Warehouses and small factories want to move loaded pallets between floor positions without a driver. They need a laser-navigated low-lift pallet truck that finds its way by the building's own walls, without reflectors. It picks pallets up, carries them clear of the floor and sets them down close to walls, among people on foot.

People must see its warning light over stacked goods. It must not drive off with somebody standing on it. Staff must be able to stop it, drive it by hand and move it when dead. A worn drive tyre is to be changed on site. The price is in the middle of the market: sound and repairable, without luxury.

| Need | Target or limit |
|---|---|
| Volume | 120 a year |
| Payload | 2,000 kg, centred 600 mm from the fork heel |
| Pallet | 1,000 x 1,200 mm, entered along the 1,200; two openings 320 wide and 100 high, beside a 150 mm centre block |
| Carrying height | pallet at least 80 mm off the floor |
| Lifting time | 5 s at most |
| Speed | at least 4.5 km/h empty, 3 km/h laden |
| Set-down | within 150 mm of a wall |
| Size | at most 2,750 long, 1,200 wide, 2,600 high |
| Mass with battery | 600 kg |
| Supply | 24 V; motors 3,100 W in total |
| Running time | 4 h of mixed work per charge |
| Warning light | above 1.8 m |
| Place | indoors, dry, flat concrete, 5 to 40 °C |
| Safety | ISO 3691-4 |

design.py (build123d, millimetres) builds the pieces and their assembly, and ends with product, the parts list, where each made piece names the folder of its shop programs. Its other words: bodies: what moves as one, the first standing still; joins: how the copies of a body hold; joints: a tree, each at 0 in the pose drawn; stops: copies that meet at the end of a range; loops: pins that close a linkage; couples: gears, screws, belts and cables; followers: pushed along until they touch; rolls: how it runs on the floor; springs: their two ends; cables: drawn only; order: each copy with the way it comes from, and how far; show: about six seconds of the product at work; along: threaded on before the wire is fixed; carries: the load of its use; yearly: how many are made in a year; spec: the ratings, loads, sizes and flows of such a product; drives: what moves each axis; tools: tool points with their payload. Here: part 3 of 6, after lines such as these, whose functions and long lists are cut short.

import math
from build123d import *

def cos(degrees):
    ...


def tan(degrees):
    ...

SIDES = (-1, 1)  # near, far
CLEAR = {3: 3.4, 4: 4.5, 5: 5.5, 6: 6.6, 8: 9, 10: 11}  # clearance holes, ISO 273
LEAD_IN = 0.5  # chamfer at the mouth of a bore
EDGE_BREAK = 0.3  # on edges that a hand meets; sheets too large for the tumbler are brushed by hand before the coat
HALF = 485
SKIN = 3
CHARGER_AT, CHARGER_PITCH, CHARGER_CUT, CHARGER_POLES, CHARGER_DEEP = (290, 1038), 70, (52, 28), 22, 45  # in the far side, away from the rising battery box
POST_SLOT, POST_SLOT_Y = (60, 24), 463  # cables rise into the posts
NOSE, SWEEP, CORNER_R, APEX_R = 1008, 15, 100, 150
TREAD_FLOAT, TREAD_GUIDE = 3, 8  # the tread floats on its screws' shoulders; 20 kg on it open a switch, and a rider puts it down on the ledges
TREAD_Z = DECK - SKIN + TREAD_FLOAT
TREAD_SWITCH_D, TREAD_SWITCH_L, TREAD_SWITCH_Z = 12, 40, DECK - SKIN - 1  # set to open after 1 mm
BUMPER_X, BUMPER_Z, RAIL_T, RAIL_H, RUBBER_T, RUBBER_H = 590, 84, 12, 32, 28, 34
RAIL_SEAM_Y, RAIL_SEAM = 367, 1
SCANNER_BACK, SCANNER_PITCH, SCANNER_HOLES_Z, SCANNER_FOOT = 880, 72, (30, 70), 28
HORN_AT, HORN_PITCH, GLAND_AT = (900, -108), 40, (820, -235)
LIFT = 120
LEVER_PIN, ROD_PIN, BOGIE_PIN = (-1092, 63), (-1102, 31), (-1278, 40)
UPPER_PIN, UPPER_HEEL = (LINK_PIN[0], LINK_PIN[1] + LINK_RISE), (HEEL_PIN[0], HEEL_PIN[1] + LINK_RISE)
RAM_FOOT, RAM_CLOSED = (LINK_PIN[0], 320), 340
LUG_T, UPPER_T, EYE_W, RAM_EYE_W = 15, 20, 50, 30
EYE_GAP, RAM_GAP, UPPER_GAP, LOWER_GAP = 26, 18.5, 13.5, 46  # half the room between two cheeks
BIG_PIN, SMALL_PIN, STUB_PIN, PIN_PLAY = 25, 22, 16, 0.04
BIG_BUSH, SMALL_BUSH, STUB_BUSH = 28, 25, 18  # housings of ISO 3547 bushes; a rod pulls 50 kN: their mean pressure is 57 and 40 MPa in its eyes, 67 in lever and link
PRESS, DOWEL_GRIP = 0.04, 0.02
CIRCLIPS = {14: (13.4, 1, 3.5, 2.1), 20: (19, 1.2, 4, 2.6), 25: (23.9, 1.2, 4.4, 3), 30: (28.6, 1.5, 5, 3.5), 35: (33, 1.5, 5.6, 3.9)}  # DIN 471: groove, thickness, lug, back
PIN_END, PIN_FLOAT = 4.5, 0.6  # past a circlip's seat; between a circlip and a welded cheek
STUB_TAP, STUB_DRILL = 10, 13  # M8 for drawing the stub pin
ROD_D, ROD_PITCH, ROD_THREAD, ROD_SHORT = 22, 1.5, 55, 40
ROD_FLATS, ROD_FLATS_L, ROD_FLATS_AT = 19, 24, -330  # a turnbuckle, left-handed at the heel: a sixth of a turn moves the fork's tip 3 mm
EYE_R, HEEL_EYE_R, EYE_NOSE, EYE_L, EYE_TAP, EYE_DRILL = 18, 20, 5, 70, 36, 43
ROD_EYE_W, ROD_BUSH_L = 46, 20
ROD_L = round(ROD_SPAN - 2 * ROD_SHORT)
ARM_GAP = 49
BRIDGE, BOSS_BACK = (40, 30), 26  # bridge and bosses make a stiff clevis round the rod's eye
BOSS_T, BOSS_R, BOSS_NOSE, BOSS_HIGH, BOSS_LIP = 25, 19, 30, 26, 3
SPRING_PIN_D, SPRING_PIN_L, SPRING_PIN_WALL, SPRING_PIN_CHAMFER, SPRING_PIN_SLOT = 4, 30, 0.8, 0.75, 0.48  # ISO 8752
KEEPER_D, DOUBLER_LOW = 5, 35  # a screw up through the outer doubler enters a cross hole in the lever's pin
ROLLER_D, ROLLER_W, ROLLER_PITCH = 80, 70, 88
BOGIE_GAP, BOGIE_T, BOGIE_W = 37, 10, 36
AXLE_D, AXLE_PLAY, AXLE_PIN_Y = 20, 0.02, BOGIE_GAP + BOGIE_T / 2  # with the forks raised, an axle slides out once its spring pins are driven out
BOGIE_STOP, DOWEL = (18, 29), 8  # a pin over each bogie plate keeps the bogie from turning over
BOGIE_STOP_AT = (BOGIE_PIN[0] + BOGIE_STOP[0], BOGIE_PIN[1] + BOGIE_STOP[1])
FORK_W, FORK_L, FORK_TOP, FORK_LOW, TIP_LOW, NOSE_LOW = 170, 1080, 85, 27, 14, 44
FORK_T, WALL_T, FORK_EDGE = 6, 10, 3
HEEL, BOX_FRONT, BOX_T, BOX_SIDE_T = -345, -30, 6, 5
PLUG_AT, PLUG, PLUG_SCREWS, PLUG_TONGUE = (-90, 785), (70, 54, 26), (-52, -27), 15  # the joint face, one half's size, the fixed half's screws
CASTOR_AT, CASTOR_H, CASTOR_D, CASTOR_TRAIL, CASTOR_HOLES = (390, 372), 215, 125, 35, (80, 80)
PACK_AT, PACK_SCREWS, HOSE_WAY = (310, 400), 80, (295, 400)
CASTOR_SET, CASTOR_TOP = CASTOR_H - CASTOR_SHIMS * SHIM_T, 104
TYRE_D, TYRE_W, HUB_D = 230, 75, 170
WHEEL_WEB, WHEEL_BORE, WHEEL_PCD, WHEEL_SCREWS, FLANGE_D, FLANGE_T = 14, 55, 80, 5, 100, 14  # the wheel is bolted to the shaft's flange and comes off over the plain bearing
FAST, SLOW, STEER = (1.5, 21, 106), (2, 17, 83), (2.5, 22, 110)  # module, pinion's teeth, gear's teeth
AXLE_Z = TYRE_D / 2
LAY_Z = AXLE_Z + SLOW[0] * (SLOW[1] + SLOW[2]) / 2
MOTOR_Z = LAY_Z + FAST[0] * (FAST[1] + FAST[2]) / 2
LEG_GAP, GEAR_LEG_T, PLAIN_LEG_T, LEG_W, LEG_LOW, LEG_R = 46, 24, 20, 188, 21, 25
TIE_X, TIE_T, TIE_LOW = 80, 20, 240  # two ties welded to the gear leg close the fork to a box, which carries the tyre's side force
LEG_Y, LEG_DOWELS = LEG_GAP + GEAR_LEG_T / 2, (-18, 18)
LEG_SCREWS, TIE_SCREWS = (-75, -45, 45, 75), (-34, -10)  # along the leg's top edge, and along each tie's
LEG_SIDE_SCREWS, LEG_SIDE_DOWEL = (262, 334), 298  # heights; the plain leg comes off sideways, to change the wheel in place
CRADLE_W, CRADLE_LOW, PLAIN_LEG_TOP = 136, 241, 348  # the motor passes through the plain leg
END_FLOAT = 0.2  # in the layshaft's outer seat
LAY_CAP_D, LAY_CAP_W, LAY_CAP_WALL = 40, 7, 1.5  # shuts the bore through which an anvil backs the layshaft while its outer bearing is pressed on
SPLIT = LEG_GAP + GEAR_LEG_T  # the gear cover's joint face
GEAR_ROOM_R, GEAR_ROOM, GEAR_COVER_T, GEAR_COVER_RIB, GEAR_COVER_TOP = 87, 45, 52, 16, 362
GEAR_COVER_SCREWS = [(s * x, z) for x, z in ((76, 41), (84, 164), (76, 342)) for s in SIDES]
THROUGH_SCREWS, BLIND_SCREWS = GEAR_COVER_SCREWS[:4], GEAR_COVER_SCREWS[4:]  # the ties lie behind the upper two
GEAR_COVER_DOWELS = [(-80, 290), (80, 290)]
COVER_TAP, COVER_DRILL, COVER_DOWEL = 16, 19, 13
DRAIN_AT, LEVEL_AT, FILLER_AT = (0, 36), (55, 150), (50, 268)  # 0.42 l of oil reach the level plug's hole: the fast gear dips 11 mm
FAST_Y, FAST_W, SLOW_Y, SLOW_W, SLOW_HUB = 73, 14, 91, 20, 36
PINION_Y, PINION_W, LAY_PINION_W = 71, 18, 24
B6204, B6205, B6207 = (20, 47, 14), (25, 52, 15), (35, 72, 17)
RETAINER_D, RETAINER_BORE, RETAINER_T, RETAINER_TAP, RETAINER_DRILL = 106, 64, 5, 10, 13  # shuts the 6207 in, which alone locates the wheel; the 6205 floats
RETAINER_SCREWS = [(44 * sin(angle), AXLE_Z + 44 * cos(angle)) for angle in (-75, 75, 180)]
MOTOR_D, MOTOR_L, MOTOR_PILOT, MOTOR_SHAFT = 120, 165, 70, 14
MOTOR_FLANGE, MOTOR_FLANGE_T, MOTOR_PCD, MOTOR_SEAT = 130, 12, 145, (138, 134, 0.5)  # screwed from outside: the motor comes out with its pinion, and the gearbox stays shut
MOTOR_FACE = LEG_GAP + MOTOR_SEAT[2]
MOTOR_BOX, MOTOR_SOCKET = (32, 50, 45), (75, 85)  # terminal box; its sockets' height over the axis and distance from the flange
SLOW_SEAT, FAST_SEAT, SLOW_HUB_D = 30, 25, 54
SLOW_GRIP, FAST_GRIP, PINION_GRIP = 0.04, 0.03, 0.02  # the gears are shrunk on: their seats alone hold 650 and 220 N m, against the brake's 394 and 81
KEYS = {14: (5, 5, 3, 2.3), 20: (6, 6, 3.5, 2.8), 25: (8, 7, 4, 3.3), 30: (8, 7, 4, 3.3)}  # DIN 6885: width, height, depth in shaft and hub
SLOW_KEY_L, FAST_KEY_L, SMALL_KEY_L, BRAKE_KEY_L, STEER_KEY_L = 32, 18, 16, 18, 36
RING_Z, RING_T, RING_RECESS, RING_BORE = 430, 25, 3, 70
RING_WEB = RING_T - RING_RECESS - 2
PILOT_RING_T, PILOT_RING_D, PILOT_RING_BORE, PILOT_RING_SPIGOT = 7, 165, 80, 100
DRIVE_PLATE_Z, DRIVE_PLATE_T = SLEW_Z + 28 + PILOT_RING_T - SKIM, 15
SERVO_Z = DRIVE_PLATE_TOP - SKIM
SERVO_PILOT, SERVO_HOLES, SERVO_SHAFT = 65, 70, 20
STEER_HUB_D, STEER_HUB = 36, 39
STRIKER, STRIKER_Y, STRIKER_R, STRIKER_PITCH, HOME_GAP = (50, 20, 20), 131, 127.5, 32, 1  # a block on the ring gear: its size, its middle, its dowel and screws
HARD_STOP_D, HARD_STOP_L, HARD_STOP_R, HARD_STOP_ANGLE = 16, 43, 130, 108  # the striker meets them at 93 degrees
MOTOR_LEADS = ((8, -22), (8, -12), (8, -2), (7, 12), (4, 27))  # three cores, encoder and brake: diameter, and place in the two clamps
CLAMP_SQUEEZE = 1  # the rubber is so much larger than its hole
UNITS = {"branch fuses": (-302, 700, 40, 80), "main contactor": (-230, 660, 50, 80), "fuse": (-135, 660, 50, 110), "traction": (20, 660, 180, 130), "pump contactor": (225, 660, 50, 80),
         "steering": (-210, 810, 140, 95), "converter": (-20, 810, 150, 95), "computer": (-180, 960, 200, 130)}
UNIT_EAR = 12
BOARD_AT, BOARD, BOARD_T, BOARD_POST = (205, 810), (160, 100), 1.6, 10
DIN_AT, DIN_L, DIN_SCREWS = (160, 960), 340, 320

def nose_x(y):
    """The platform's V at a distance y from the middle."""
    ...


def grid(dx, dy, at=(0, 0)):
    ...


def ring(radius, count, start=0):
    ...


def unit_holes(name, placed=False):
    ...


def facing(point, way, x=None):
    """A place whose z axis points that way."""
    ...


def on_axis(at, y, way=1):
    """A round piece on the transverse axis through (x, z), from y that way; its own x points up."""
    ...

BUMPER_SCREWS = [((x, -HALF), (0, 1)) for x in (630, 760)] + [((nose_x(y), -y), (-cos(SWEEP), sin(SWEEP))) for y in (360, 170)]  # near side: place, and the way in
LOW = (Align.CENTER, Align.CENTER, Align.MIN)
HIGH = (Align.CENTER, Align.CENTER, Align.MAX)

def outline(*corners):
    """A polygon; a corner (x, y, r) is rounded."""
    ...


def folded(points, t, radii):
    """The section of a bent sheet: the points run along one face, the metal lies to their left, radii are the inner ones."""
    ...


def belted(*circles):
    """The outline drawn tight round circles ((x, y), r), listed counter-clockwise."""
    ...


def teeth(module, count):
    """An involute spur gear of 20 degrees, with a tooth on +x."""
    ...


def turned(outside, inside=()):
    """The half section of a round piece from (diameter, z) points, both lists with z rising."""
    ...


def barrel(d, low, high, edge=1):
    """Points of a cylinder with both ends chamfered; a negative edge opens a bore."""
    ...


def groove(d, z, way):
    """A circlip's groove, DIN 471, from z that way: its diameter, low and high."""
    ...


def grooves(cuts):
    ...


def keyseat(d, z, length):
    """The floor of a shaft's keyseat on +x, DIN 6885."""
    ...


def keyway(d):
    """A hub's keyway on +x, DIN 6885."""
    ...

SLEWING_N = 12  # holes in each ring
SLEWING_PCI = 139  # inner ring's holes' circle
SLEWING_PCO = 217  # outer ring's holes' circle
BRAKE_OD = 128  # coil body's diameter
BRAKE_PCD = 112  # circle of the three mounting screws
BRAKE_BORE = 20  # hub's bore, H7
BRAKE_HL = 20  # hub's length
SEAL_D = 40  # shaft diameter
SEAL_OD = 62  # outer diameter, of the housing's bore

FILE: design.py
def make_upper_link():
    with BuildPart() as link:
        with BuildSketch():
            add(belted((UPPER_HEEL, 24), (UPPER_PIN, 24)))
            with Locations(UPPER_HEEL, UPPER_PIN):
                Circle(BIG_BUSH / 2, mode=Mode.SUBTRACT)
        extrude(amount=UPPER_T)
    return link.part


def make_lever_arm():
    with BuildPart() as arm:
        with BuildSketch():
            add(belted((ROD_PIN, BOSS_R), ((ROD_PIN[0] + BOSS_NOSE + BOSS_LIP - BOSS_R, ROD_PIN[1]), BOSS_R), (LEVER_PIN, 21), (BOGIE_STOP_AT, 9), (BOGIE_PIN, 19)))
            with Locations((LEVER_PIN[0] - 22, FORK_TOP - FORK_T - 2)):
                Rectangle(200, 20, align=(Align.MAX, Align.MIN), mode=Mode.SUBTRACT)  # stays under the fork's deck
            for at, d in ((LEVER_PIN, BIG_BUSH), (ROD_PIN, SMALL_PIN), (BOGIE_PIN, STUB_PIN), (BOGIE_STOP_AT, DOWEL)):
                with Locations(at):
                    Circle(d / 2, mode=Mode.SUBTRACT)
        extrude(amount=LUG_T)
    return arm.part


def make_lever_bridge():
    with BuildPart() as bridge:
        Box(BRIDGE[0], 2 * ARM_GAP, BRIDGE[1])
    return bridge.part


def bogie_blank():
    with BuildPart() as plate:
        with BuildSketch():
            SlotCenterToCenter(ROLLER_PITCH, BOGIE_W)
            Circle(STUB_BUSH / 2, mode=Mode.SUBTRACT)
            with GridLocations(ROLLER_PITCH, 0, 2, 1):
                Circle(AXLE_D / 2, mode=Mode.SUBTRACT)
        extrude(amount=BOGIE_T)
    return plate.part


def make_bogie_plate():
    with BuildPart() as plate:
        add(bogie_blank())
        with Locations(*[facing((s * ROLLER_PITCH / 2, 0, BOGIE_T / 2), (0, 1, 0)) for s in SIDES]):
            Hole(SPRING_PIN_D / 2)
    return plate.part


def rod_end(radius, seat, wide, nose=0):
    with BuildPart() as eye:
        with BuildSketch():
            with Locations((-nose, 0)):
                Circle(radius)
                Rectangle(EYE_L + nose, 2 * radius, align=(Align.MIN, Align.CENTER))
            Circle(seat / 2, mode=Mode.SUBTRACT)
        extrude(amount=wide / 2, both=True)
        with Locations(facing((EYE_L, 0, 0), (1, 0, 0))):
            Hole(ROD_D / 2, EYE_TAP)  # M22 x 1.5
            Hole((ROD_D - ROD_PITCH) / 2, EYE_DRILL)
    return eye.part


def make_rod_eye():
    return rod_end(EYE_R, SMALL_BUSH, ROD_EYE_W, EYE_NOSE)


def make_heel_eye():
    return rod_end(HEEL_EYE_R, BIG_BUSH, EYE_W)


def pin_shape(gap):
    """A 25 mm pin through two cheeks, with a circlip outside each."""
    grip = gap + LUG_T + PIN_FLOAT
    return dict(outside=barrel(BIG_PIN - PIN_PLAY, -grip - PIN_END, grip + PIN_END), grooves=[groove(BIG_PIN, s * grip, s) for s in SIDES])


def pin_head(high):
    return [(22, 0), (22, high - 0.5), (21, high)]


ARM_OUT, STUB_HEAD, HARD_STOP_HEAD = ARM_GAP + LUG_T, 1, 3  # the stub pin's flat head swings past the conduit
AXLE_END, KEEPER_Y = BOGIE_GAP + BOGIE_T, FORK_W / 2 - 1.5 * WALL_T
SHAFT_LOW, SHAFT_HIGH = -LEG_GAP - (PLAIN_LEG_T + B6205[2]) / 2, SLOW_Y + SLOW_HUB
FLANGE_Y, SHOULDER_Y = WHEEL_WEB / 2, SPLIT - B6207[2]
LAY_LOW, LAY_PINION_Y, LAY_HIGH = SPLIT - B6204[2], SLOW_Y - 2, SPLIT + GEAR_ROOM + 1
SEAT = 0.01  # bearing seats are k5
# Round pieces along z: outside and inside as (diameter, z), and circlip grooves
ROUND = {
    "lower pin": pin_shape(LOWER_GAP),
    "upper pin": pin_shape(UPPER_GAP),
    "ram pin": pin_shape(RAM_GAP),
    "lever pin": dict(outside=barrel(BIG_PIN - PIN_PLAY, -FORK_W / 2, FORK_W / 2)),
    "rod pin": dict(outside=barrel(SMALL_PIN - PIN_PLAY, -ARM_OUT - 0.5, ARM_OUT + 0.5)),
    "crank pin": dict(outside=barrel(BIG_PIN - PIN_PLAY, 0.5 - LOWER_GAP, LOWER_GAP - 0.5)),
    "stub pin": dict(outside=[(14, BOGIE_GAP + 0.5 - ARM_OUT), (STUB_PIN - PIN_PLAY, BOGIE_GAP + 1.5 - ARM_OUT), (STUB_PIN - PIN_PLAY, -LUG_T), (STUB_PIN + PRESS, 0.5 - LUG_T), (STUB_PIN + PRESS, 0), *pin_head(STUB_HEAD)]),
    "stop pin": dict(outside=[*barrel(HARD_STOP_D - PIN_PLAY, -HARD_STOP_L, 0)[:2], (HARD_STOP_D - PIN_PLAY, -DRIVE_PLATE_T), (HARD_STOP_D + PRESS, 0.5 - DRIVE_PLATE_T), (HARD_STOP_D + PRESS, 0), *pin_head(HARD_STOP_HEAD)]),
    "roller axle": dict(outside=barrel(AXLE_D - AXLE_PLAY, -AXLE_END, AXLE_END)),
    "pull rod": dict(outside=barrel(ROD_D, -ROD_L / 2, ROD_L / 2, 1.2)),
    "wheel shaft": dict(outside=[*barrel(B6205[0] + SEAT, SHAFT_LOW - PIN_END, 0)[:2], (B6205[0] + SEAT, SHAFT_LOW + B6205[2]), (31, SHAFT_LOW + B6205[2]), (46, -FLANGE_Y),
                                 *barrel(WHEEL_BORE - 0.03, -FLANGE_Y, 0)[:2], (WHEEL_BORE - 0.03, FLANGE_Y), *barrel(FLANGE_D, FLANGE_Y, FLANGE_Y + FLANGE_T, 0.5), (SEAL_D + 8, FLANGE_Y + FLANGE_T),
                                 (SEAL_D + 2, FLANGE_Y + FLANGE_T + 6), (SEAL_D, FLANGE_Y + FLANGE_T + 6), (SEAL_D, SHOULDER_Y - 1), (SEAL_D - 0.6, SHOULDER_Y), (B6207[0] + SEAT, SHOULDER_Y), (B6207[0] + SEAT, SPLIT), (B6207[0] - 0.1, SPLIT + CIRCLIPS[35][1]),
                                 *barrel(B6207[0] - 0.1, 0, SLOW_Y, 0.5)[2:], (SLOW_SEAT + SLOW_GRIP, SLOW_Y), *barrel(SLOW_SEAT + SLOW_GRIP, 0, SHAFT_HIGH + PIN_END)[2:]],
                        grooves=[groove(B6205[0], SHAFT_LOW, -1), groove(B6207[0], SPLIT, 1), groove(SLOW_SEAT, SHAFT_HIGH, 1)]),
    "layshaft": dict(outside=[*barrel(B6204[0] + SEAT, LAY_LOW, SPLIT)[:2], (B6204[0] + SEAT, SPLIT), *barrel(FAST_SEAT + FAST_GRIP, SPLIT, 0, 0.5)[:2], (FAST_SEAT + FAST_GRIP, LAY_PINION_Y),
                              (SLOW[0] * (SLOW[1] + 2), LAY_PINION_Y), (SLOW[0] * (SLOW[1] + 2), LAY_PINION_Y + LAY_PINION_W), (FAST_SEAT, LAY_PINION_Y + LAY_PINION_W), (FAST_SEAT, LAY_HIGH),
                              (B6204[0] + SEAT, LAY_HIGH), *barrel(B6204[0] + SEAT, 0, LAY_HIGH + B6204[2])[2:]]),
    "motor pinion": dict(outside=[(FAST[0] * (FAST[1] + 2), 0), (FAST[0] * (FAST[1] + 2), PINION_W)], inside=barrel(MOTOR_SHAFT, 0, PINION_W, -0.3)),
    "fast gear": dict(outside=[(28, SPLIT + 0.2), (28, SPLIT + 1), (32, FAST_Y), (FAST[0] * (FAST[2] + 2), FAST_Y), (FAST[0] * (FAST[2] + 2), FAST_Y + FAST_W), (38, FAST_Y + FAST_W), (38, LAY_PINION_Y)], inside=barrel(FAST_SEAT, SPLIT + 0.2, LAY_PINION_Y, -0.3)),
    "slow gear": dict(outside=[(SLOW[0] * (SLOW[2] + 2), SLOW_Y), (SLOW[0] * (SLOW[2] + 2), SLOW_Y + SLOW_W), (SLOW_HUB_D, SLOW_Y + SLOW_W), *barrel(SLOW_HUB_D, 0, SHAFT_HIGH)[2:]], inside=barrel(SLOW_SEAT, SLOW_Y, SHAFT_HIGH, -0.3)),
    "steering pinion": dict(outside=[(STEER[0] * (STEER[1] + 2), 0), (STEER[0] * (STEER[1] + 2), RING_T), (STEER_HUB_D, RING_T), *barrel(STEER_HUB_D, 0, STEER_HUB)[2:]], inside=barrel(SERVO_SHAFT, 0, STEER_HUB, -0.3)),
    "ring gear": dict(outside=[(STEER[0] * (STEER[2] + 2), 0), (STEER[0] * (STEER[2] + 2), RING_T)],
                      inside=[(RING_BORE + 4, 0), (RING_BORE, 2), (RING_BORE, RING_WEB), (190, RING_WEB), (190, RING_T - RING_RECESS), (240.05, RING_T - RING_RECESS), (240.05, RING_T - 0.5), (241, RING_T)]),
    "pilot ring": dict(outside=[(114, -4), (114.95, -3.5), (114.95, 0), (PILOT_RING_D, 0), (PILOT_RING_D, PILOT_RING_T), (PILOT_RING_SPIGOT - 0.05, PILOT_RING_T), *barrel(PILOT_RING_SPIGOT - 0.05, 0, PILOT_RING_T + 6, 0.5)[2:]],
                       inside=barrel(PILOT_RING_BORE, -4, PILOT_RING_T + 6, -2)),
}
# Keyseats: the seat's diameter, the key's middle and its length
KEYSEATS = {"wheel shaft": [(SLOW_SEAT, SLOW_Y + SLOW_HUB / 2, SLOW_KEY_L)], "layshaft": [(FAST_SEAT, FAST_Y + FAST_W / 2 - 0.5, FAST_KEY_L)]}
# Cross holes along x: diameter and place
CROSS_HOLES = {"lever pin": [(CLEAR[KEEPER_D], KEEPER_Y)], "roller axle": [(SPRING_PIN_D, s * AXLE_PIN_Y) for s in SIDES]}


def round_piece(name):
    shape = ROUND[name]
    with BuildPart() as piece:
        revolve(turned(shape["outside"], shape.get("inside", ())), Axis.Z)
        if "grooves" in shape:
            revolve(grooves(shape["grooves"]), Axis.Z, mode=Mode.SUBTRACT)
        for d, z, length in KEYSEATS.get(name, ()):
            extrude(keyseat(d, z, length), KEYS[d][1], dir=(1, 0, 0), mode=Mode.SUBTRACT)
        for d, z in CROSS_HOLES.get(name, ()):
            with Locations(facing((0, 0, z), (1, 0, 0))):
                Hole(d / 2)
    return piece.part


def make_lower_pin():
    return round_piece("lower pin")


def make_upper_pin():
    return round_piece("upper pin")


def make_ram_pin():
    return round_piece("ram pin")


def make_lever_pin():
    return round_piece("lever pin")


def make_rod_pin():
    return round_piece("rod pin")


def make_crank_pin():
    return round_piece("crank pin")


def make_stub_pin():
    with BuildPart() as stub:
        add(round_piece("stub pin"))
        with Locations((0, 0, STUB_HEAD)):
            Hole(4, STUB_TAP)  # M8
            Hole(3.4, STUB_DRILL)
    return stub.part


def make_roller_axle():
    return round_piece("roller axle")


def make_lever_boss():  # its origin is on the rod's pin
    with BuildPart() as boss:
        with BuildSketch():
            add(outline((-BOSS_BACK, -BRIDGE[1] / 2), (-SMALL_PIN / 2, -BOSS_R, BOSS_R), (BOSS_NOSE, -BOSS_R, BOSS_R), (BOSS_NOSE, BOSS_HIGH, 4), (-BOSS_BACK, BOSS_HIGH, 4)))
            with Locations(Vector(LEVER_PIN) - Vector(ROD_PIN)):
                Circle(BIG_BUSH / 2 + 0.5, mode=Mode.SUBTRACT)  # the lever's pin and its boring bar pass
            Circle(SMALL_PIN / 2, mode=Mode.SUBTRACT)
        extrude(amount=BOSS_T)
    return boss.part


def make_pull_rod():
    with BuildPart() as rod:
        add(round_piece("pull rod"))
        with Locations(*[(0, s * (ROD_FLATS + ROD_D) / 2, ROD_FLATS_AT) for s in SIDES]):
            Box(ROD_D, ROD_D, ROD_FLATS_L, mode=Mode.SUBTRACT)  # for the spanner
    return rod.part


# ---------------------------------------------------------------- Drive unit


def make_stop_pin():
    return round_piece("stop pin")


def make_wheel_shaft():
    with BuildPart() as shaft:
        add(round_piece("wheel shaft"))
        with PolarLocations(WHEEL_PCD / 2, WHEEL_SCREWS):
            Hole(5)  # M10
    return shaft.part


def gear(name, module, count, low, width, bore=None):
    """The turned blank, with the gaps cut between its teeth and a keyway in its bore."""
    with BuildPart() as wheel:
        add(round_piece(name))
        with BuildSketch(Plane.XY.offset(low)):
            Circle(module * (count + 4) / 2)
            add(teeth(module, count), mode=Mode.SUBTRACT)
        extrude(amount=width, mode=Mode.SUBTRACT)
        if bore:
            extrude(keyway(bore), 2 * SHAFT_HIGH, both=True, mode=Mode.SUBTRACT)
    return wheel.part


def make_motor_pinion():
    return gear("motor pinion", FAST[0], FAST[1], 0, PINION_W, MOTOR_SHAFT)

def make_fast_gear():
    return gear("fast gear", FAST[0], FAST[2], FAST_Y, FAST_W, FAST_SEAT)


def make_layshaft():
    return gear("layshaft", SLOW[0], SLOW[1], LAY_PINION_Y, LAY_PINION_W)


def make_slow_gear():
    return gear("slow gear", SLOW[0], SLOW[2], SLOW_Y, SLOW_W, SLOW_SEAT)


def make_steering_pinion():
    return gear("steering pinion", STEER[0], STEER[1], 0, RING_T, SERVO_SHAFT)


STRIKER_TAP, STRIKER_DRILL = 13, 17
RING_SCREWS = [*[(x, LEG_Y) for x in LEG_SCREWS], *[(s * TIE_X, y) for s in SIDES for y in TIE_SCREWS]]
RING_DOWELS = [*[(x, LEG_Y) for x in LEG_DOWELS], (0, STRIKER_R)]
STRIKER_SCREWS = [(s * STRIKER_PITCH / 2, STRIKER_R) for s in SIDES]


def make_ring_gear():
    floor = RING_T - RING_RECESS
    with BuildPart() as wheel:
        add(gear("ring gear", STEER[0], STEER[2], 0, RING_T))
        with PolarLocations(SLEWING_PCO / 2, SLEWING_N):
            Hole(4)  # M8
        with Locations(*STRIKER_SCREWS):
            Hole(CLEAR[6] / 2)
        with Locations(*[(x, y, floor) for x, y in RING_SCREWS]):
            CounterBoreHole(CLEAR[8] / 2, 7.5, floor - 10)
        with Locations(*RING_DOWELS):
            Hole(DOWEL / 2)
    return wheel.part


def make_striker():  # meets the stop pins and trips the home switch
    with BuildPart() as block:
        with Locations((0, STRIKER_Y)):
            Box(*STRIKER, align=LOW)
        add([*[blind((*at, 0), (0, 0, 1), 6, STRIKER_TAP, 5, STRIKER_DRILL) for at in STRIKER_SCREWS],  # M6
             blind((0, STRIKER_R, 0), (0, 0, 1), DOWEL, LEG_DOWEL - 0.5, DOWEL - 0.3, LEG_DOWEL)], mode=Mode.SUBTRACT)
    return block.part


def make_pilot_ring():
    with BuildPart() as pilot:
        add(round_piece("pilot ring"))
        with PolarLocations(SLEWING_PCI / 2, SLEWING_N):
            Hole(CLEAR[8] / 2)
    return pilot.part


LEG_TAP, LEG_DRILL, LEG_DOWEL = 18, 24, 15
MOTOR_SCREWS = ring(MOTOR_PCD / 2, 4, 45)


def blind(at, way, d, deep, drill, drilled):
    """What a tapped or reamed blind hole takes out, with the drilled hole under it."""
    with BuildPart() as hole:
        Cylinder(d / 2, deep, align=LOW)
        Cylinder(drill / 2, drilled, align=LOW)
    return facing(at, way) * hole.part


def gear_leg_plate(t, top):
    """The gear leg as it is cut, drawn in (x, z)."""
    half = LEG_W / 2
    with BuildPart() as plate:
        extrude(outline((-half, LEG_LOW, LEG_R), (half, LEG_LOW, LEG_R), (half, top), (-half, top)), t, dir=(0, 0, 1))
    return plate.part


def make_gear_leg():
    t, down = GEAR_LEG_T, (0, 0, -1)
    with BuildPart() as plate:
        add(gear_leg_plate(t, RING_Z))
        chamfer(plate.faces().sort_by(Axis.Z)[0].edges().sort_by(Axis.Y)[:-1], EDGE_BREAK)
        for z, d in ((AXLE_Z, SEAL_OD), (LAY_Z, LAY_CAP_D), (MOTOR_Z, MOTOR_PILOT)):
            with Locations((0, z)):
                Hole(d / 2)
        with Locations((0, AXLE_Z, t)):
            Hole(B6207[1] / 2, B6207[2])
        with Locations((0, LAY_Z, t)):
            Hole(B6204[1] / 2, B6204[2])
        with Locations(*THROUGH_SCREWS):
            Hole(4)  # M8
        with BuildSketch():
            with Locations((0, MOTOR_Z)):
                RectangleRounded(MOTOR_SEAT[1], MOTOR_SEAT[0], 12)
        extrude(amount=MOTOR_SEAT[2], mode=Mode.SUBTRACT)
        add([*[blind((x, MOTOR_Z + z, MOTOR_SEAT[2]), (0, 0, 1), 8, COVER_TAP, 6.8, COVER_DRILL) for x, z in MOTOR_SCREWS],  # M8
             *[blind((x, z, t), down, 8, COVER_TAP, 6.8, COVER_DRILL) for x, z in BLIND_SCREWS],  # M8
             *[blind((x, z, t), down, 6, RETAINER_TAP, 5, RETAINER_DRILL) for x, z in RETAINER_SCREWS],  # M6
             *[blind((x, z, t), down, DOWEL, COVER_DOWEL, DOWEL - 0.3, COVER_DOWEL + 1) for x, z in GEAR_COVER_DOWELS],
             *[blind((x, RING_Z, t / 2), (0, -1, 0), 8, LEG_TAP, 6.8, LEG_DRILL) for x in LEG_SCREWS],  # M8
             *[blind((x, RING_Z, t / 2), (0, -1, 0), DOWEL, LEG_DOWEL - 0.5, DOWEL - 0.3, LEG_DOWEL) for x in LEG_DOWELS]], mode=Mode.SUBTRACT)
    return plate.part


def tie_plate(stock=0):
    """A tie as it is cut, drawn in (y, z), with stock on the two edges that are milled."""
    end, top = -LEG_GAP - stock, RING_Z + stock
    with BuildPart() as plate:
        with BuildSketch():
            add(outline((end, TIE_LOW), (LEG_GAP, TIE_LOW), (LEG_GAP, top), (end, top)))
            with Locations((8, (TIE_LOW + RING_Z) / 2 - 8)):
                SlotOverall(110, 36, rotation=90, mode=Mode.SUBTRACT)
        extrude(amount=TIE_T)
    return plate.part


def make_leg_tie():
    with BuildPart() as tie:
        add(tie_plate())
        add([*[blind((y, RING_Z, TIE_T / 2), (0, -1, 0), 8, LEG_TAP, 6.8, LEG_DRILL) for y in TIE_SCREWS],  # M8
             *[blind((-LEG_GAP, z, TIE_T / 2), (1, 0, 0), 8, LEG_TAP, 6.8, LEG_DRILL) for z in LEG_SIDE_SCREWS],  # M8
             blind((-LEG_GAP, LEG_SIDE_DOWEL, TIE_T / 2), (1, 0, 0), DOWEL, LEG_DOWEL - 0.5, DOWEL - 0.3, LEG_DOWEL)], mode=Mode.SUBTRACT)
    return tie.part


PLAIN_LEG_SCREWS, PLAIN_LEG_DOWELS = [(s * TIE_X, z) for s in SIDES for z in LEG_SIDE_SCREWS], [(s * TIE_X, LEG_SIDE_DOWEL) for s in SIDES]


def make_plain_leg():
    half = [(45, AXLE_Z - 48, 35), (LEG_W / 2, CRADLE_LOW - 30, 60), (LEG_W / 2, PLAIN_LEG_TOP, 8), (CRADLE_W / 2, PLAIN_LEG_TOP, 8), (CRADLE_W / 2, CRADLE_LOW, 12)]
    with BuildPart() as plate:
        extrude(outline(*half, *[(-x, z, r) for x, z, r in half[::-1]]), PLAIN_LEG_T, dir=(0, 0, 1))
        with Locations((0, AXLE_Z)):
            Hole(B6205[1] / 2)
        with Locations(*PLAIN_LEG_SCREWS):
            Hole(CLEAR[8] / 2)
        with Locations(*PLAIN_LEG_DOWELS):
            Hole(DOWEL / 2)
    return plate.part


def make_bearing_retainer():
    with BuildPart() as retainer:
        with BuildSketch():
            with Locations((0, AXLE_Z)):
                Circle(RETAINER_D / 2)
                Circle(RETAINER_BORE / 2, mode=Mode.SUBTRACT)
            with Locations((0, LAY_Z)):
                Circle(FAST[0] * (FAST[2] + 2) / 2 + 2, mode=Mode.SUBTRACT)  # room for the fast gear
            with Locations(*RETAINER_SCREWS):
                Circle(CLEAR[6] / 2, mode=Mode.SUBTRACT)
        extrude(amount=RETAINER_T)
    return retainer.part


GEAR_COVER_WELLS = [(AXLE_Z, GEAR_ROOM_R, GEAR_ROOM), (LAY_Z, GEAR_ROOM_R, GEAR_ROOM), (MOTOR_Z, 25, 26), (AXLE_Z, SLOW_HUB_D / 2 + 3, 63),
                    (LAY_Z, B6204[1] / 2, LAY_HIGH + B6204[2] - SPLIT + END_FLOAT), (LAY_Z, 20, LAY_HIGH + B6204[2] - SPLIT + 2)]  # height, radius, depth
GEAR_COVER_RIB_W = 72


def make_gear_cover():
    with BuildPart() as cover:
        with BuildSketch():
            with Locations((0, (LEG_LOW + GEAR_COVER_TOP) / 2)):
                RectangleRounded(LEG_W, GEAR_COVER_TOP - LEG_LOW, LEG_R)
        extrude(amount=GEAR_COVER_T)
        chamfer(cover.edges().group_by(Axis.Z)[-1], EDGE_BREAK)
        with BuildSketch(Plane.XY.offset(GEAR_COVER_T)):
            with Locations((0, (AXLE_Z + LAY_Z) / 2)):
                SlotCenterToCenter(LAY_Z - AXLE_Z, GEAR_COVER_RIB_W, rotation=90)
        extrude(amount=GEAR_COVER_RIB)
        for z, r, deep in GEAR_COVER_WELLS:
            with Locations((0, z)):
                Cylinder(r, deep, align=LOW, mode=Mode.SUBTRACT)
        with Locations(*GEAR_COVER_SCREWS):
            Hole(CLEAR[8] / 2)
        with Locations(*GEAR_COVER_DOWELS):
            Hole(4)
        with Locations(DRAIN_AT, LEVEL_AT, FILLER_AT):
            Hole(5)  # M10 x 1
    return cover.part


# ---------------------------------------------------------------- Bought parts

CAP_HEADS = {3: (5.5, 2.5), 4: (7, 3), 5: (8.5, 4), 6: (10, 5), 8: (13, 6), 10: (16, 8)}  # ISO 4762: head, key
BUTTON_HEADS = {4: (7.6, 2.5), 5: (9.5, 3), 6: (10.5, 4), 8: (14, 5)}  # ISO 7380
LARGE_WASHERS = {8: (24, 8.4, 2), 10: (30, 10.5, 2.5)}  # ISO 7093: outside, bore, thickness


def spun(outside, inside=()):
    with BuildPart() as piece:
        revolve(turned(outside, inside), Axis.Z)
    return piece.part


def sleeve(d, bore, low, high):
    return spun([(d, low), (d, high)], [(bore, low), (bore, high)])


def socket_screw(d, length, head, key, high, crown):
    with BuildPart() as screw:
        revolve(turned([(0.85 * d, -length), (d, 0.075 * d - length), (d, 0), (head, 0), *crown]), Axis.Z)
        with BuildSketch(Plane.XY.offset(high)):
            RegularPolygon(key / 2, 6, major_radius=False)
        extrude(amount=-0.55 * high, mode=Mode.SUBTRACT)
    return screw.part


def cap_screw(d, length):
    head, key = CAP_HEADS[d]
    return socket_screw(d, length, head, key, d, [(head, 0.9 * d), (head - 0.2 * d, d)])


def button_screw(d, length):
    head, key = BUTTON_HEADS[d]
    return socket_screw(d, length, head, key, 0.55 * d, [(head, 0.08 * d), (0.88 * head, 0.28 * d), (0.7 * head, 0.44 * d), (1.25 * key, 0.55 * d)])


def large_washer(d):
    outside, bore, t = LARGE_WASHERS[d]
    return sleeve(outside, bore, 0, t)


def make_tread_screw():  # DIN 923; its shoulder seats at z = 0
    neck = SKIN + TREAD_FLOAT
    with BuildPart() as screw:
        revolve(turned([(5, -9), (6, -8.5), (6, 0), (TREAD_GUIDE, 0), (TREAD_GUIDE, neck), (13, neck), (13, neck + 2.5), (11.8, neck + 3.1)]), Axis.Z)
        with Locations((0, 0, neck + 3.1)):
            Box(13, 1.6, 1.5, align=HIGH, mode=Mode.SUBTRACT)
    return screw.part


def nut(d, flats, high):
    with BuildPart() as piece:
        with BuildSketch():
            RegularPolygon(flats / 2, 6, major_radius=False)
            Circle(d / 2, mode=Mode.SUBTRACT)
        extrude(amount=high)
    return piece.part


def dowel(d, length):
    return spun(barrel(d, 0, length, 0.1 * d))


def make_spring_pin_pin():
    with BuildPart() as pin:
        with Locations((0, 0, -SPRING_PIN_L / 2)):
            Cylinder(SPRING_PIN_D / 2, SPRING_PIN_L)
            chamfer(pin.edges().filter_by(GeomType.CIRCLE), SPRING_PIN_CHAMFER, 0.5 * SPRING_PIN_WALL)
            Cylinder(SPRING_PIN_D / 2 - SPRING_PIN_WALL, SPRING_PIN_L, mode=Mode.SUBTRACT)
        with Locations((0, -SPRING_PIN_D / 2, -SPRING_PIN_L / 2)):
            Box(SPRING_PIN_SLOT, SPRING_PIN_D, SPRING_PIN_L, mode=Mode.SUBTRACT)
    return pin.part


def make_drain_plug():
    return socket_screw(10, 7, 14, 5, 4.5, [(14, 4), (13, 4.5)])


def make_sealing_cap():  # a rubber-covered steel cup, open toward the oil
    inside = LAY_CAP_D - 2 * LAY_CAP_WALL
    return spun(barrel(LAY_CAP_D, 0, LAY_CAP_W, LEAD_IN), [(0, 0), (0, LAY_CAP_WALL), (inside, LAY_CAP_WALL), (inside, LAY_CAP_W)])


def make_breather():
    with BuildPart() as plug:
        revolve(turned([(8.6, -7), (10, -6.3), (10, 0), (12, 0), (12, 12), (16, 12), (16, 17), (12, 19)], [(3, -7), (3, 12), (0, 12), (0, 19)]), Axis.Z)
        add(nut(10, 14, 6))
    return plug.part


def circlip(d):
    seat, t, ears, back = CIRCLIPS[d]
    with BuildPart() as clip:
        with BuildSketch():
            with Locations((0, 0.2 * back)):
                Circle(seat / 2 + 0.8 * back)
            Rectangle(12, seat / 2 + ears, align=(Align.CENTER, Align.MAX))
            Circle(seat / 2 + ears, mode=Mode.INTERSECT)
            Circle((seat - PRESS) / 2, mode=Mode.SUBTRACT)  # it grips the groove's floor
            Rectangle(4, d, align=(Align.CENTER, Align.MAX), mode=Mode.SUBTRACT)
            with PolarLocations(seat / 2 + ears / 2, 2, -90 - 450 / d, 900 / d, endpoint=True):
                Circle(0.8, mode=Mode.SUBTRACT)
        extrude(amount=t)
    return clip.part


def bush(d, bore, low, high):
    return sleeve(d + PRESS, bore, low, high)


def flanged_bush(bore, d, length, flange):
    wall = (d - bore) / 2
    return spun([(d - 0.4, wall - length), (d + PRESS, wall - length + 0.6), (d + PRESS, 0), (flange, 0), (flange, wall)], [(bore, wall - length), (bore, wall)])


def parallel_key(d, length):
    with BuildPart() as key:
        extrude(keyseat(d, 0, length), KEYS[d][1], dir=(1, 0, 0))
    return key.part


def inner_ring(size):
    bore, d, width = size
    return sleeve(bore + 0.32 * (d - bore), bore, 0, width)


def outer_ring(size):
    bore, d, width = size
    rim, lip = d - 0.3 * (d - bore), bore + 0.32 * (d - bore) + 0.2
    return spun(barrel(d, 0, width, 0.3), [(rim, 0), (rim, 0.6), (lip, 0.6), (lip, width - 0.6), (rim, width - 0.6), (rim, width)])


def barrel_sensor(d, length):
    """A threaded sensor that looks along -z from z = 0."""
    return spun([(d - 1, 0), (d, 0.5), (d, length), (0.7 * d, length), (0.5 * d, length + 8)])


def make_tread_switch():
    with BuildPart() as switch:
        add(barrel_sensor(TREAD_SWITCH_D, TREAD_SWITCH_L))
        Cylinder(3.05, 14, align=LOW, mode=Mode.SUBTRACT)
    return switch.part


def make_tread_plunger():
    return spun(barrel(6, TREAD_SWITCH_Z - TREAD_Z, 10, 1.5))


def make_roller_tread():
    return spun(barrel(ROLLER_D, -ROLLER_W / 2, ROLLER_W / 2, 2), [(58, -ROLLER_W / 2), (58, ROLLER_W / 2)])


def make_roller_core():
    half, seat, bore = ROLLER_W / 2, ROLLER_W / 2 - B6204[2], B6204[1] - 0.02
    return spun([(58, -half), (58, half)], [(bore, -half), (bore, -seat), (41, -seat), (41, seat), (bore, seat), (bore, half)])


def make_tyre():
    return spun(barrel(TYRE_D, -TYRE_W / 2, TYRE_W / 2, 4), [(HUB_D, -TYRE_W / 2), (HUB_D, TYRE_W / 2)])


def make_wheel_hub():
    half, web, rim = TYRE_W / 2, WHEEL_WEB / 2, HUB_D - 16
    with BuildPart() as hub:
        add(spun([(HUB_D, -half), (HUB_D, half)], barrel(WHEEL_BORE, -half, half, -0.5)))
        for s in SIDES:  # dished on both sides
            revolve(Plane.XZ * outline((0, s * half), (0, s * web), (rim / 2 - 3, s * web, 5), (rim / 2, s * half)), Axis.Z, mode=Mode.SUBTRACT)
        with PolarLocations(WHEEL_PCD / 2, WHEEL_SCREWS):
            Hole(CLEAR[10] / 2)
    return hub.part


def make_motor_case():
    (high, wide, long), (up, back), nose = MOTOR_BOX, MOTOR_SOCKET, MOTOR_FACE - SPLIT + 2
    ribs = [(d, z + dz) for z in range(34, 140, 12) for d, dz in ((MOTOR_D, 0), (MOTOR_D - 8, 0), (MOTOR_D - 8, 6), (MOTOR_D, 6))]
    with BuildPart() as case:
        with BuildSketch():
            RectangleRounded(MOTOR_FLANGE, MOTOR_FLANGE, 12)
            with Locations(*MOTOR_SCREWS):
                Circle(CLEAR[8] / 2, mode=Mode.SUBTRACT)
        extrude(amount=MOTOR_FLANGE_T)
        revolve(turned([(MOTOR_PILOT - 1, nose), (MOTOR_PILOT - 0.05, nose + 0.5), (MOTOR_PILOT - 0.05, 0), (MOTOR_D, 0), *ribs, (MOTOR_D, MOTOR_L - 16), *barrel(BRAKE_OD, MOTOR_L - 16, MOTOR_L)]), Axis.Z)
        Hole(12.55)
        with Locations((up - 4, 5, back + 10)):
            Box(high, wide, long, align=LOW)  # terminal box
        with Locations((up, -MOTOR_LEADS[1][1], back)):
            Box(14, 32, 10, align=LOW)  # keyed sockets for power and encoder
        with Locations((up, -MOTOR_LEADS[3][1], back)):
            Cylinder(7, 10, align=LOW)
        with Locations(*[(x, y, MOTOR_L) for x, y in ring(BRAKE_PCD / 2, 3, 90)]):
            Cylinder(3, 14, align=HIGH, mode=Mode.SUBTRACT)
    return case.part


def make_motor_shaft():
    seat, d, tail = MOTOR_FACE - PINION_Y, MOTOR_SHAFT + PINION_GRIP, MOTOR_L + BRAKE_HL
    end = seat - PINION_W
    with BuildPart() as shaft:
        revolve(turned([(d - 1, end - 3), (d, end - 2.5), (d, seat), (25, seat), (25, MOTOR_L), (BRAKE_BORE - 0.01, MOTOR_L), *barrel(BRAKE_BORE - 0.01, 0, tail + PIN_END)[2:]]), Axis.Z)
        revolve(grooves([groove(MOTOR_SHAFT, end, -1), groove(BRAKE_BORE, tail, 1)]), Axis.Z, mode=Mode.SUBTRACT)
        extrude(keyseat(MOTOR_SHAFT, seat - PINION_W / 2, SMALL_KEY_L), 5, dir=(1, 0, 0), mode=Mode.SUBTRACT)
        extrude(Rot(0, 0, 90) * keyseat(BRAKE_BORE, MOTOR_L + BRAKE_HL / 2, BRAKE_KEY_L), 6, dir=(0, 1, 0), mode=Mode.SUBTRACT)
    return shaft.part


SERVO_FLANGE, SERVO_DROP = 12, RING_Z - SERVO_Z


def make_servo_case():
    with BuildPart() as case:
        with BuildSketch():
            RectangleRounded(90, 90, 8)
            with GridLocations(SERVO_HOLES, SERVO_HOLES, 2, 2):
                Circle(CLEAR[6] / 2, mode=Mode.SUBTRACT)
        extrude(amount=SERVO_FLANGE)
        revolve(turned([(SERVO_PILOT - 1, -30), (SERVO_PILOT - 0.05, -29.5), (SERVO_PILOT - 0.05, 0), (80, 0), (80, 85), (70, 95)]), Axis.Z)  # the reducer
        with BuildSketch(Plane.XY.offset(95)):
            RectangleRounded(60, 60, 8)
        extrude(amount=95)
        with Locations((0, 0, 190)):
            Cylinder(27, 25, align=LOW)  # absolute encoder
        with Locations((-34, 0, 170), (-31, 0, 202)):
            Box(14, 22, 18)
        with Locations((0, 0, -30)):
            Cylinder(12.55, 70, align=LOW, mode=Mode.SUBTRACT)
    return case.part


def make_servo_output():
    d = SERVO_SHAFT + PINION_GRIP
    with BuildPart() as shaft:
        revolve(turned([(d - 2, SERVO_DROP - PIN_END), (d, SERVO_DROP - PIN_END + 1), (d, SERVO_DROP + STEER_HUB), (25, SERVO_DROP + STEER_HUB), (25, 39.9)]), Axis.Z)
        revolve(grooves([groove(SERVO_SHAFT, SERVO_DROP, -1)]), Axis.Z, mode=Mode.SUBTRACT)
        extrude(keyseat(SERVO_SHAFT, SERVO_DROP + STEER_HUB / 2, STEER_KEY_L), 6, dir=(1, 0, 0), mode=Mode.SUBTRACT)
    return shaft.part


RAM_BORE, RAM_ROD, RAM_TUBE, RAM_NECK, RAM_FLOOR, RAM_PISTON, RAM_TOP, RAM_PORT = 50, 30, 60, 45, 70, 40, 292, 60


def ram_eye(z, neck):
    with BuildPart() as eye:
        with BuildSketch(Plane.XZ):
            with Locations((0, z)):
                Circle(25)
                with Locations((0, neck / 2)):
                    Rectangle(40, abs(neck))
                Circle(BIG_PIN / 2 + 0.05, mode=Mode.SUBTRACT)
        extrude(amount=RAM_EYE_W / 2, both=True)
    return eye.part


def make_ram_barrel():
    gland = RAM_FLOOR + RAM_PISTON + LIFT
    with BuildPart() as tube:
        revolve(turned(barrel(RAM_TUBE, RAM_NECK, RAM_TOP, 2)), Axis.Z)
        add(ram_eye(0, RAM_NECK))
        with Locations(facing((0, 24, RAM_PORT), (0, 1, 0))):
            Cylinder(12, 30, align=LOW)  # G3/8 port with its adapter
        revolve(turned([(10, RAM_PORT - 4), (10, RAM_FLOOR), (RAM_BORE, RAM_FLOOR), (RAM_BORE, gland), (RAM_ROD, gland), (RAM_ROD, RAM_TOP)]), Axis.Z, mode=Mode.SUBTRACT)
        with Locations(facing((0, 0, RAM_PORT), (0, 1, 0))):
            Cylinder(3, 60, align=LOW, mode=Mode.SUBTRACT)
    return tube.part


def make_ram_rod():
    with BuildPart() as rod:
        revolve(turned([(RAM_BORE - 0.1, RAM_FLOOR), (RAM_BORE - 0.1, RAM_FLOOR + RAM_PISTON), (RAM_ROD - 0.1, RAM_FLOOR + RAM_PISTON), (RAM_ROD - 0.1, RAM_CLOSED - 30)]), Axis.Z)
        add(ram_eye(RAM_CLOSED, -32))
    return rod.part


def make_power_pack():
    """Valve block at the origin, its mounting face on y = 0; motor above, tank below."""
    with BuildPart() as pack:
        with Locations((0, 60)):
            Box(110, 120, 50)
            add(spun([(100, 25), (100, 35), (112, 35), (112, 175), (96, 190)]))
            add(spun([(90, -160), (110, -148), (110, -25)]))
        with Locations(facing((-20, 120, 0), (0, 1, 0))):
            Cylinder(18, 48, align=LOW)  # lowering solenoid
        with Locations(facing((30, 120, 0), (0, 1, 0))):
            Cylinder(11, 30, align=LOW)  # relief valve
        with Locations(facing((55, 60, 0), (1, 0, 0))):
            Cylinder(14, 22, align=LOW)  # filler and breather, G3/8
        with Locations(facing((-55, 60, 0), (-1, 0, 0))):
            Cylinder(12, 24, align=LOW)  # pressure port, G3/8
            Cylinder(3, 24, align=LOW, mode=Mode.SUBTRACT)
        with Locations(*[(0, 60 + 22 * s, 190) for s in SIDES]):
            Cylinder(5, 14, align=LOW)  # terminals
        with Locations(*[facing((s * PACK_SCREWS / 2, 0, 0), (0, 1, 0)) for s in SIDES]):
            Cylinder(5, 18, align=LOW, mode=Mode.SUBTRACT)
    return pack.part


def make_castor_top():
    with BuildPart() as top:
        with BuildSketch():
            RectangleRounded(CASTOR_TOP, CASTOR_TOP, 10)
            with Locations(*grid(*CASTOR_HOLES)):
                Circle(CLEAR[10] / 2, mode=Mode.SUBTRACT)
        extrude(amount=-6)
        Cylinder(38, 14, align=HIGH)
        Cylinder(10.05, 14, align=HIGH, mode=Mode.SUBTRACT)
    return top.part


def make_castor_fork():
    axle, pivot, seat = (-CASTOR_TRAIL, CASTOR_D / 2 - CASTOR_SET), (44, -112), CASTOR_D + 8 - CASTOR_SET
    with BuildPart() as fork:
        revolve(turned([(76, -24), (76, -14.1), (20, -14.1), (20, -1)]), Axis.Z)
        with Locations((-4, 0, -24)):
            Box(104, 62, 6, align=HIGH)
        for y in (26, -31):  # cheek, and the rocker that the spring presses down
            extrude(Plane.XZ.offset(-y) * outline((-10, -30), (48, -30), (58, -124, 10), (30, -124, 10)), 5, dir=(0, 1, 0))
        for y in (21, -26):
            extrude(Plane.XZ.offset(-y) * belted((axle, 16), (pivot, 13), ((-CASTOR_TRAIL, seat - 14), 14)), 5, dir=(0, 1, 0))
        with Locations((-CASTOR_TRAIL, 0, seat)):
            Box(36, 52, 5, align=HIGH)
        with Locations((-CASTOR_TRAIL, 0, 0)):
            add(spun([(d, z + dz) for z in range(seat, -40, 11) for d, dz in ((24, 0), (34, 3), (34, 6), (24, 9))] + [(24, -30)]))
        with Locations(on_axis(axle, 0)):
            Cylinder(7.5, 60)
    return fork.part


def make_castor_wheel():
    return spun(barrel(CASTOR_D, -20, 20, 4), [(15.1, -20), (15.1, 20)])


BATTERY = (195, 660, 500)
BATTERY_POSTS, BATTERY_POST_X, BATTERY_POST_TOP = (-30, 20), -50, BATTERY[2] + 15
POST_FUSE = (26, 76, 12)


def make_battery():
    with BuildPart() as battery:
        Box(*BATTERY, align=LOW)
        with Locations((0, 0, BATTERY[2])):
            Box(BATTERY[0] - 10, BATTERY[1] - 10, 5, align=HIGH, mode=Mode.SUBTRACT)  # the sealed cover lies sunk in the rim
        with Locations(*[(BATTERY_POST_X, y, BATTERY_POST_TOP) for y in BATTERY_POSTS]):
            Cylinder(11, 22, align=HIGH)
        with Locations((BATTERY_POST_X, BATTERY_POSTS[1], BATTERY_POST_TOP)):
            Hole(5, 18)  # M10
        with Locations(*[(0, s * (BATTERY[1] / 2 - 2.5), BATTERY[2]) for s in SIDES]):  # lifting eyes
            Box(70, 5, 50, align=LOW)
            with Locations(facing((0, 0, 26), (0, 1, 0))):
                Cylinder(13, 6, mode=Mode.SUBTRACT)
    return battery.part


def make_battery_fuse():
    wide, long, high = POST_FUSE
    with BuildPart() as fuse:
        with BuildSketch():
            with Locations((0, (long - wide) / 2)):
                RectangleRounded(wide, long, 5)
            Circle(CLEAR[10] / 2, mode=Mode.SUBTRACT)
        extrude(amount=high)
        with Locations((0, long - wide - 9, high)):
            Box(wide - 4, 38, 16, align=LOW)  # the link under its cover
    return fuse.part


def plug_half(way):
    with BuildPart() as half:
        with Locations((way * PLUG[0] / 2, 0)):
            Box(*PLUG, align=LOW)
        fillet(half.edges().filter_by(Axis.X), 4)
    return half.part


def make_battery_plug():
    with BuildPart() as plug:
        add(plug_half(-1))
        with Locations((0, 0, PLUG[2] / 2)):
            Box(2 * PLUG_TONGUE + 1, PLUG[1] - 7.9, PLUG[2] - 7.9, mode=Mode.SUBTRACT)
        with Locations(*[(x, 0, PLUG[2]) for x in PLUG_SCREWS]):
            CounterBoreHole(CLEAR[6] / 2, 6, 7)
    return plug.part


def make_free_plug():
    long, wide, high = PLUG
    with BuildPart() as plug:
        add(plug_half(1))
        with Locations((0, 0, high / 2)):
            Box(2 * PLUG_TONGUE, wide - 8, high - 8)
        with BuildSketch(Plane.XY.offset(high - 14)):  # the grip stands up under the lid's hand hole
            add(outline((8, wide / 2 - 1), (long - 4, wide / 2 - 1), (long + 28, wide / 2 + 20, 8), (long + 28, wide / 2 + 52, 12), (-6, wide / 2 + 52, 12), (-6, wide / 2 + 20, 8)))
            with Locations((long / 2 + 11, wide / 2 + 28)):
                SlotOverall(84, 26, mode=Mode.SUBTRACT)
        extrude(amount=10)
    return plug.part


def make_edge_trim():
    with BuildPart() as trim:
        with BuildSketch(Plane.XZ):
            with Locations((0, -4)):
                RectangleRounded(BOX_T + 5, 14, 2.4)
            Rectangle(BOX_T, 14, align=(Align.CENTER, Align.MAX), mode=Mode.SUBTRACT)
        extrude(amount=60, both=True)
    return trim.part


def make_charging_socket():
    with BuildPart() as socket:
        Box(84, 40, 7, align=LOW)
        with Locations((0, 0, -10)):
            Box(48, 24, CHARGER_DEEP + 10, align=LOW)
            with GridLocations(CHARGER_POLES, 0, 2, 1):
                Box(16, 17, 8, align=LOW, mode=Mode.SUBTRACT)
            with GridLocations(0, 10, 1, 2):
                Cylinder(1.5, 8, align=LOW, mode=Mode.SUBTRACT)  # pilot contacts
        with GridLocations(CHARGER_PITCH, 0, 2, 1):
            Hole(2)
    return socket.part


UNIT_FLANGE = 3
UNIT_DEPTHS = {"branch fuses": 34, "main contactor": 70, "fuse": 34, "traction": 60, "pump contactor": 70, "steering": 42, "converter": 38, "computer": 58}
UNIT_SOCKETS = {"branch fuses": 2, "main contactor": 2, "fuse": 2, "traction": 7, "pump contactor": 2, "steering": 4, "converter": 3, "computer": 5}
SOCKET_H = 8


def sockets(name):
    """Where the terminals and keyed sockets stand on a unit's face: a lower row, then an upper one."""
    _, _, w, h = UNITS[name]
    count = UNIT_SOCKETS[name]
    return [((k - (count - 1) / 2) * w / count, s * (h / 2 - 14)) for s in SIDES for k in range(count)]


def electric_unit(name):
    _, _, w, h = UNITS[name]
    deep = UNIT_DEPTHS[name]
    with BuildPart() as unit:
        with BuildSketch():
            RectangleRounded(w + 2 * UNIT_EAR, h, 3)
            with Locations(*unit_holes(name)):
                Circle(CLEAR[4] / 2, mode=Mode.SUBTRACT)
        extrude(amount=UNIT_FLANGE)
        Box(w, h, deep, align=LOW)
        with Locations(*[(x, y, deep) for x, y in sockets(name)]):
            Box(18, 16, SOCKET_H, align=LOW)
        if w > 100:
            with Locations((0, 0, deep)):
                with GridLocations(10, 0, w // 10 - 2, 1):
                    Box(5, h - 60, 10, mode=Mode.SUBTRACT)  # cooling ribs
    return unit.part


DIN_UNITS = {"precharge": (-140, 22, 90, 110), "safety": (-70, 110, 100, 110), "wireless": (5, 32, 100, 90), "terminals": (80, 110, 60, 46)}  # place on the rail, width, height, depth


def make_din_rail():  # EN 60715, 35 x 7.5
    half = [(13.5, 0), (13.5, 6.5), (17.5, 6.5), (17.5, 7.5), (12.5, 7.5), (12.5, 1)]
    with BuildPart() as rail:
        extrude(Plane.YZ * outline(*half, *[(-y, z) for y, z in half[::-1]]), DIN_L / 2, both=True)
        with GridLocations(DIN_SCREWS, 0, 2, 1):
            Hole(CLEAR[4] / 2)
    return rail.part


def din_unit(name):
    _, w, h, deep = DIN_UNITS[name]
    with BuildPart() as unit:
        with Locations((0, 0, 4)):
            Box(w, h, deep - 4, align=LOW)
            Box(w, 31, 3.5, align=LOW, mode=Mode.SUBTRACT)
        with Locations((0, 0, 7)):
            Box(w, 35, 1, mode=Mode.SUBTRACT)
        with Locations((0, 0, deep)):
            with GridLocations(11, h - 24, w // 11, 2):
                Box(8, 12, 8, mode=Mode.SUBTRACT)
    return unit.part


def make_standoff():
    with BuildPart() as post:
        with BuildSketch():
            RegularPolygon(2.75, 6, major_radius=False)
        extrude(amount=BOARD_POST)
        Cylinder(1.5, 6, align=HIGH)
        with Locations((0, 0, BOARD_POST)):
            Hole(1.5, 6)
    return post.part


SCANNER_BODY, SCANNER_EYE = (105, 102, 92), 55


def make_scanner_body():
    long, wide, high = SCANNER_BODY
    with BuildPart() as body:
        extrude(outline((0, -wide / 2, 4), (long, -wide / 2, 35), (long, wide / 2, 35), (0, wide / 2, 4)), high, dir=(0, 0, 1))
        fillet(body.edges().group_by(Axis.Z)[-1], 3)
        with Locations((long, 0, 68)):
            Box(3, 28, 24, mode=Mode.SUBTRACT)  # status display
        with Locations(*[facing((0, s * SCANNER_PITCH / 2, z), (1, 0, 0)) for z in SCANNER_HOLES_Z for s in SIDES]):
            Cylinder(2.5, 9, align=LOW, mode=Mode.SUBTRACT)
    return body.part


def make_scanner_hood():
    return spun([(88, 0), (88, 6), (76, 8), (94, 48), (94, 56), (86, 60)])


def make_horn():
    with BuildPart() as horn:
        with Locations((-29, 0)):
            Box(32, HORN_PITCH + 18, 3, align=LOW)
        with Locations((-14.5, 0)):
            Box(3, 24, 56, align=LOW)
        with Locations(facing((-13, 0, 48), (1, 0, 0))):
            add(spun([(44, 0), (50, 14), (76, 18), (76, 34), (66, 40), (20, 42)]))
        with Locations(*[(-35, s * HORN_PITCH / 2) for s in SIDES]):
            Hole(CLEAR[5] / 2, 4)
    return horn.part


def make_gland():
    with BuildPart() as gland:
        revolve(turned([(16, -8), (16, 0), (15.2, 0), (15.2, 5.5), (21.2, 5.5), (21.2, 19), (15.2, 25)], [(7, -8), (7, 25)]), Axis.Z)
        add(nut(8, 19, 3.5))
    return gland.part


def grommet(hole, bore, t):
    return spun([(hole + 1, -t - 2), (hole + 3, -t), (hole, -t), (hole, 0), (hole + 6, 0), (hole + 3, 2)], [(bore, -t - 2), (bore, 2)])


def lead_clamp(t):
    """A grommet that grips each of the motor's leads in a hole of its own."""
    with BuildPart() as clamp:
        add(grommet(RING_BORE + CLAMP_SQUEEZE, 0, t))
        for d, x in MOTOR_LEADS:
            with Locations((x, 0)):
                Hole(d / 2)
    return clamp.part


def make_post_grommet():
    long, wide = POST_SLOT
    with BuildPart() as oval:
        for lip, low, high in ((6, -SKIN - 2, -SKIN), (0, -SKIN, 0), (3, 0, 2)):
            with BuildSketch(Plane.XY.offset(low)):
                SlotOverall(long + lip, wide + lip)
                SlotOverall(long - 6, wide - 6, mode=Mode.SUBTRACT)
            extrude(amount=high - low)
    return oval.part


def bumper_band(out, t):
    half, apex = HALF + out, NOSE + out / cos(SWEEP)
    corner, radii = apex - half * tan(SWEEP), [r - 2 + out for r in (CORNER_R, APEX_R, CORNER_R)]
    return folded([(BUMPER_X, half), (corner, half), (apex, 0), (corner, -half), (BUMPER_X, -half)], t, radii)


BUMPER_HOLES = [((x, s * y, BUMPER_Z + 6), (u, s * v, 0)) for s in (1, -1) for (x, y), (u, v) in BUMPER_SCREWS]


def make_bumper_rail():
    with BuildPart() as rail:
        extrude(Pos(0, 0, BUMPER_Z) * bumper_band(0, RAIL_T), RAIL_H / 2, both=True)
        with Locations(*[facing(at, way) for at, way in BUMPER_HOLES]):
            Cylinder(2.5, 18, mode=Mode.SUBTRACT)
        with Locations(*[Location((nose_x(RAIL_SEAM_Y), s * RAIL_SEAM_Y, BUMPER_Z + RAIL_H / 2), s * SWEEP) for s in SIDES]):
            Box(3 * RAIL_T, RAIL_SEAM, 2 * RAIL_SEAM, mode=Mode.SUBTRACT)
    return rail.part

def make_bumper_rubber():
    with BuildPart() as rubber:
        extrude(Pos(0, 0, BUMPER_Z - 4) * bumper_band(RAIL_T, RUBBER_T), RUBBER_H / 2, both=True)
        faces = rubber.faces().filter_by(Axis.Z)
        inside = lambda e: abs(e.center().Y) < HALF + RAIL_T + 1 and e.center().X < nose_x(e.center().Y) + RAIL_T + 3 and min(f.distance_to(e.center()) for f in bumper_band(0, RAIL_T).moved(Pos(0, 0, e.center().Z)).faces()) < 1
        fillet([e for f in faces for e in f.edges() if e.center().X > BUMPER_X + 1 and not inside(e)], 13)
    return rubber.part
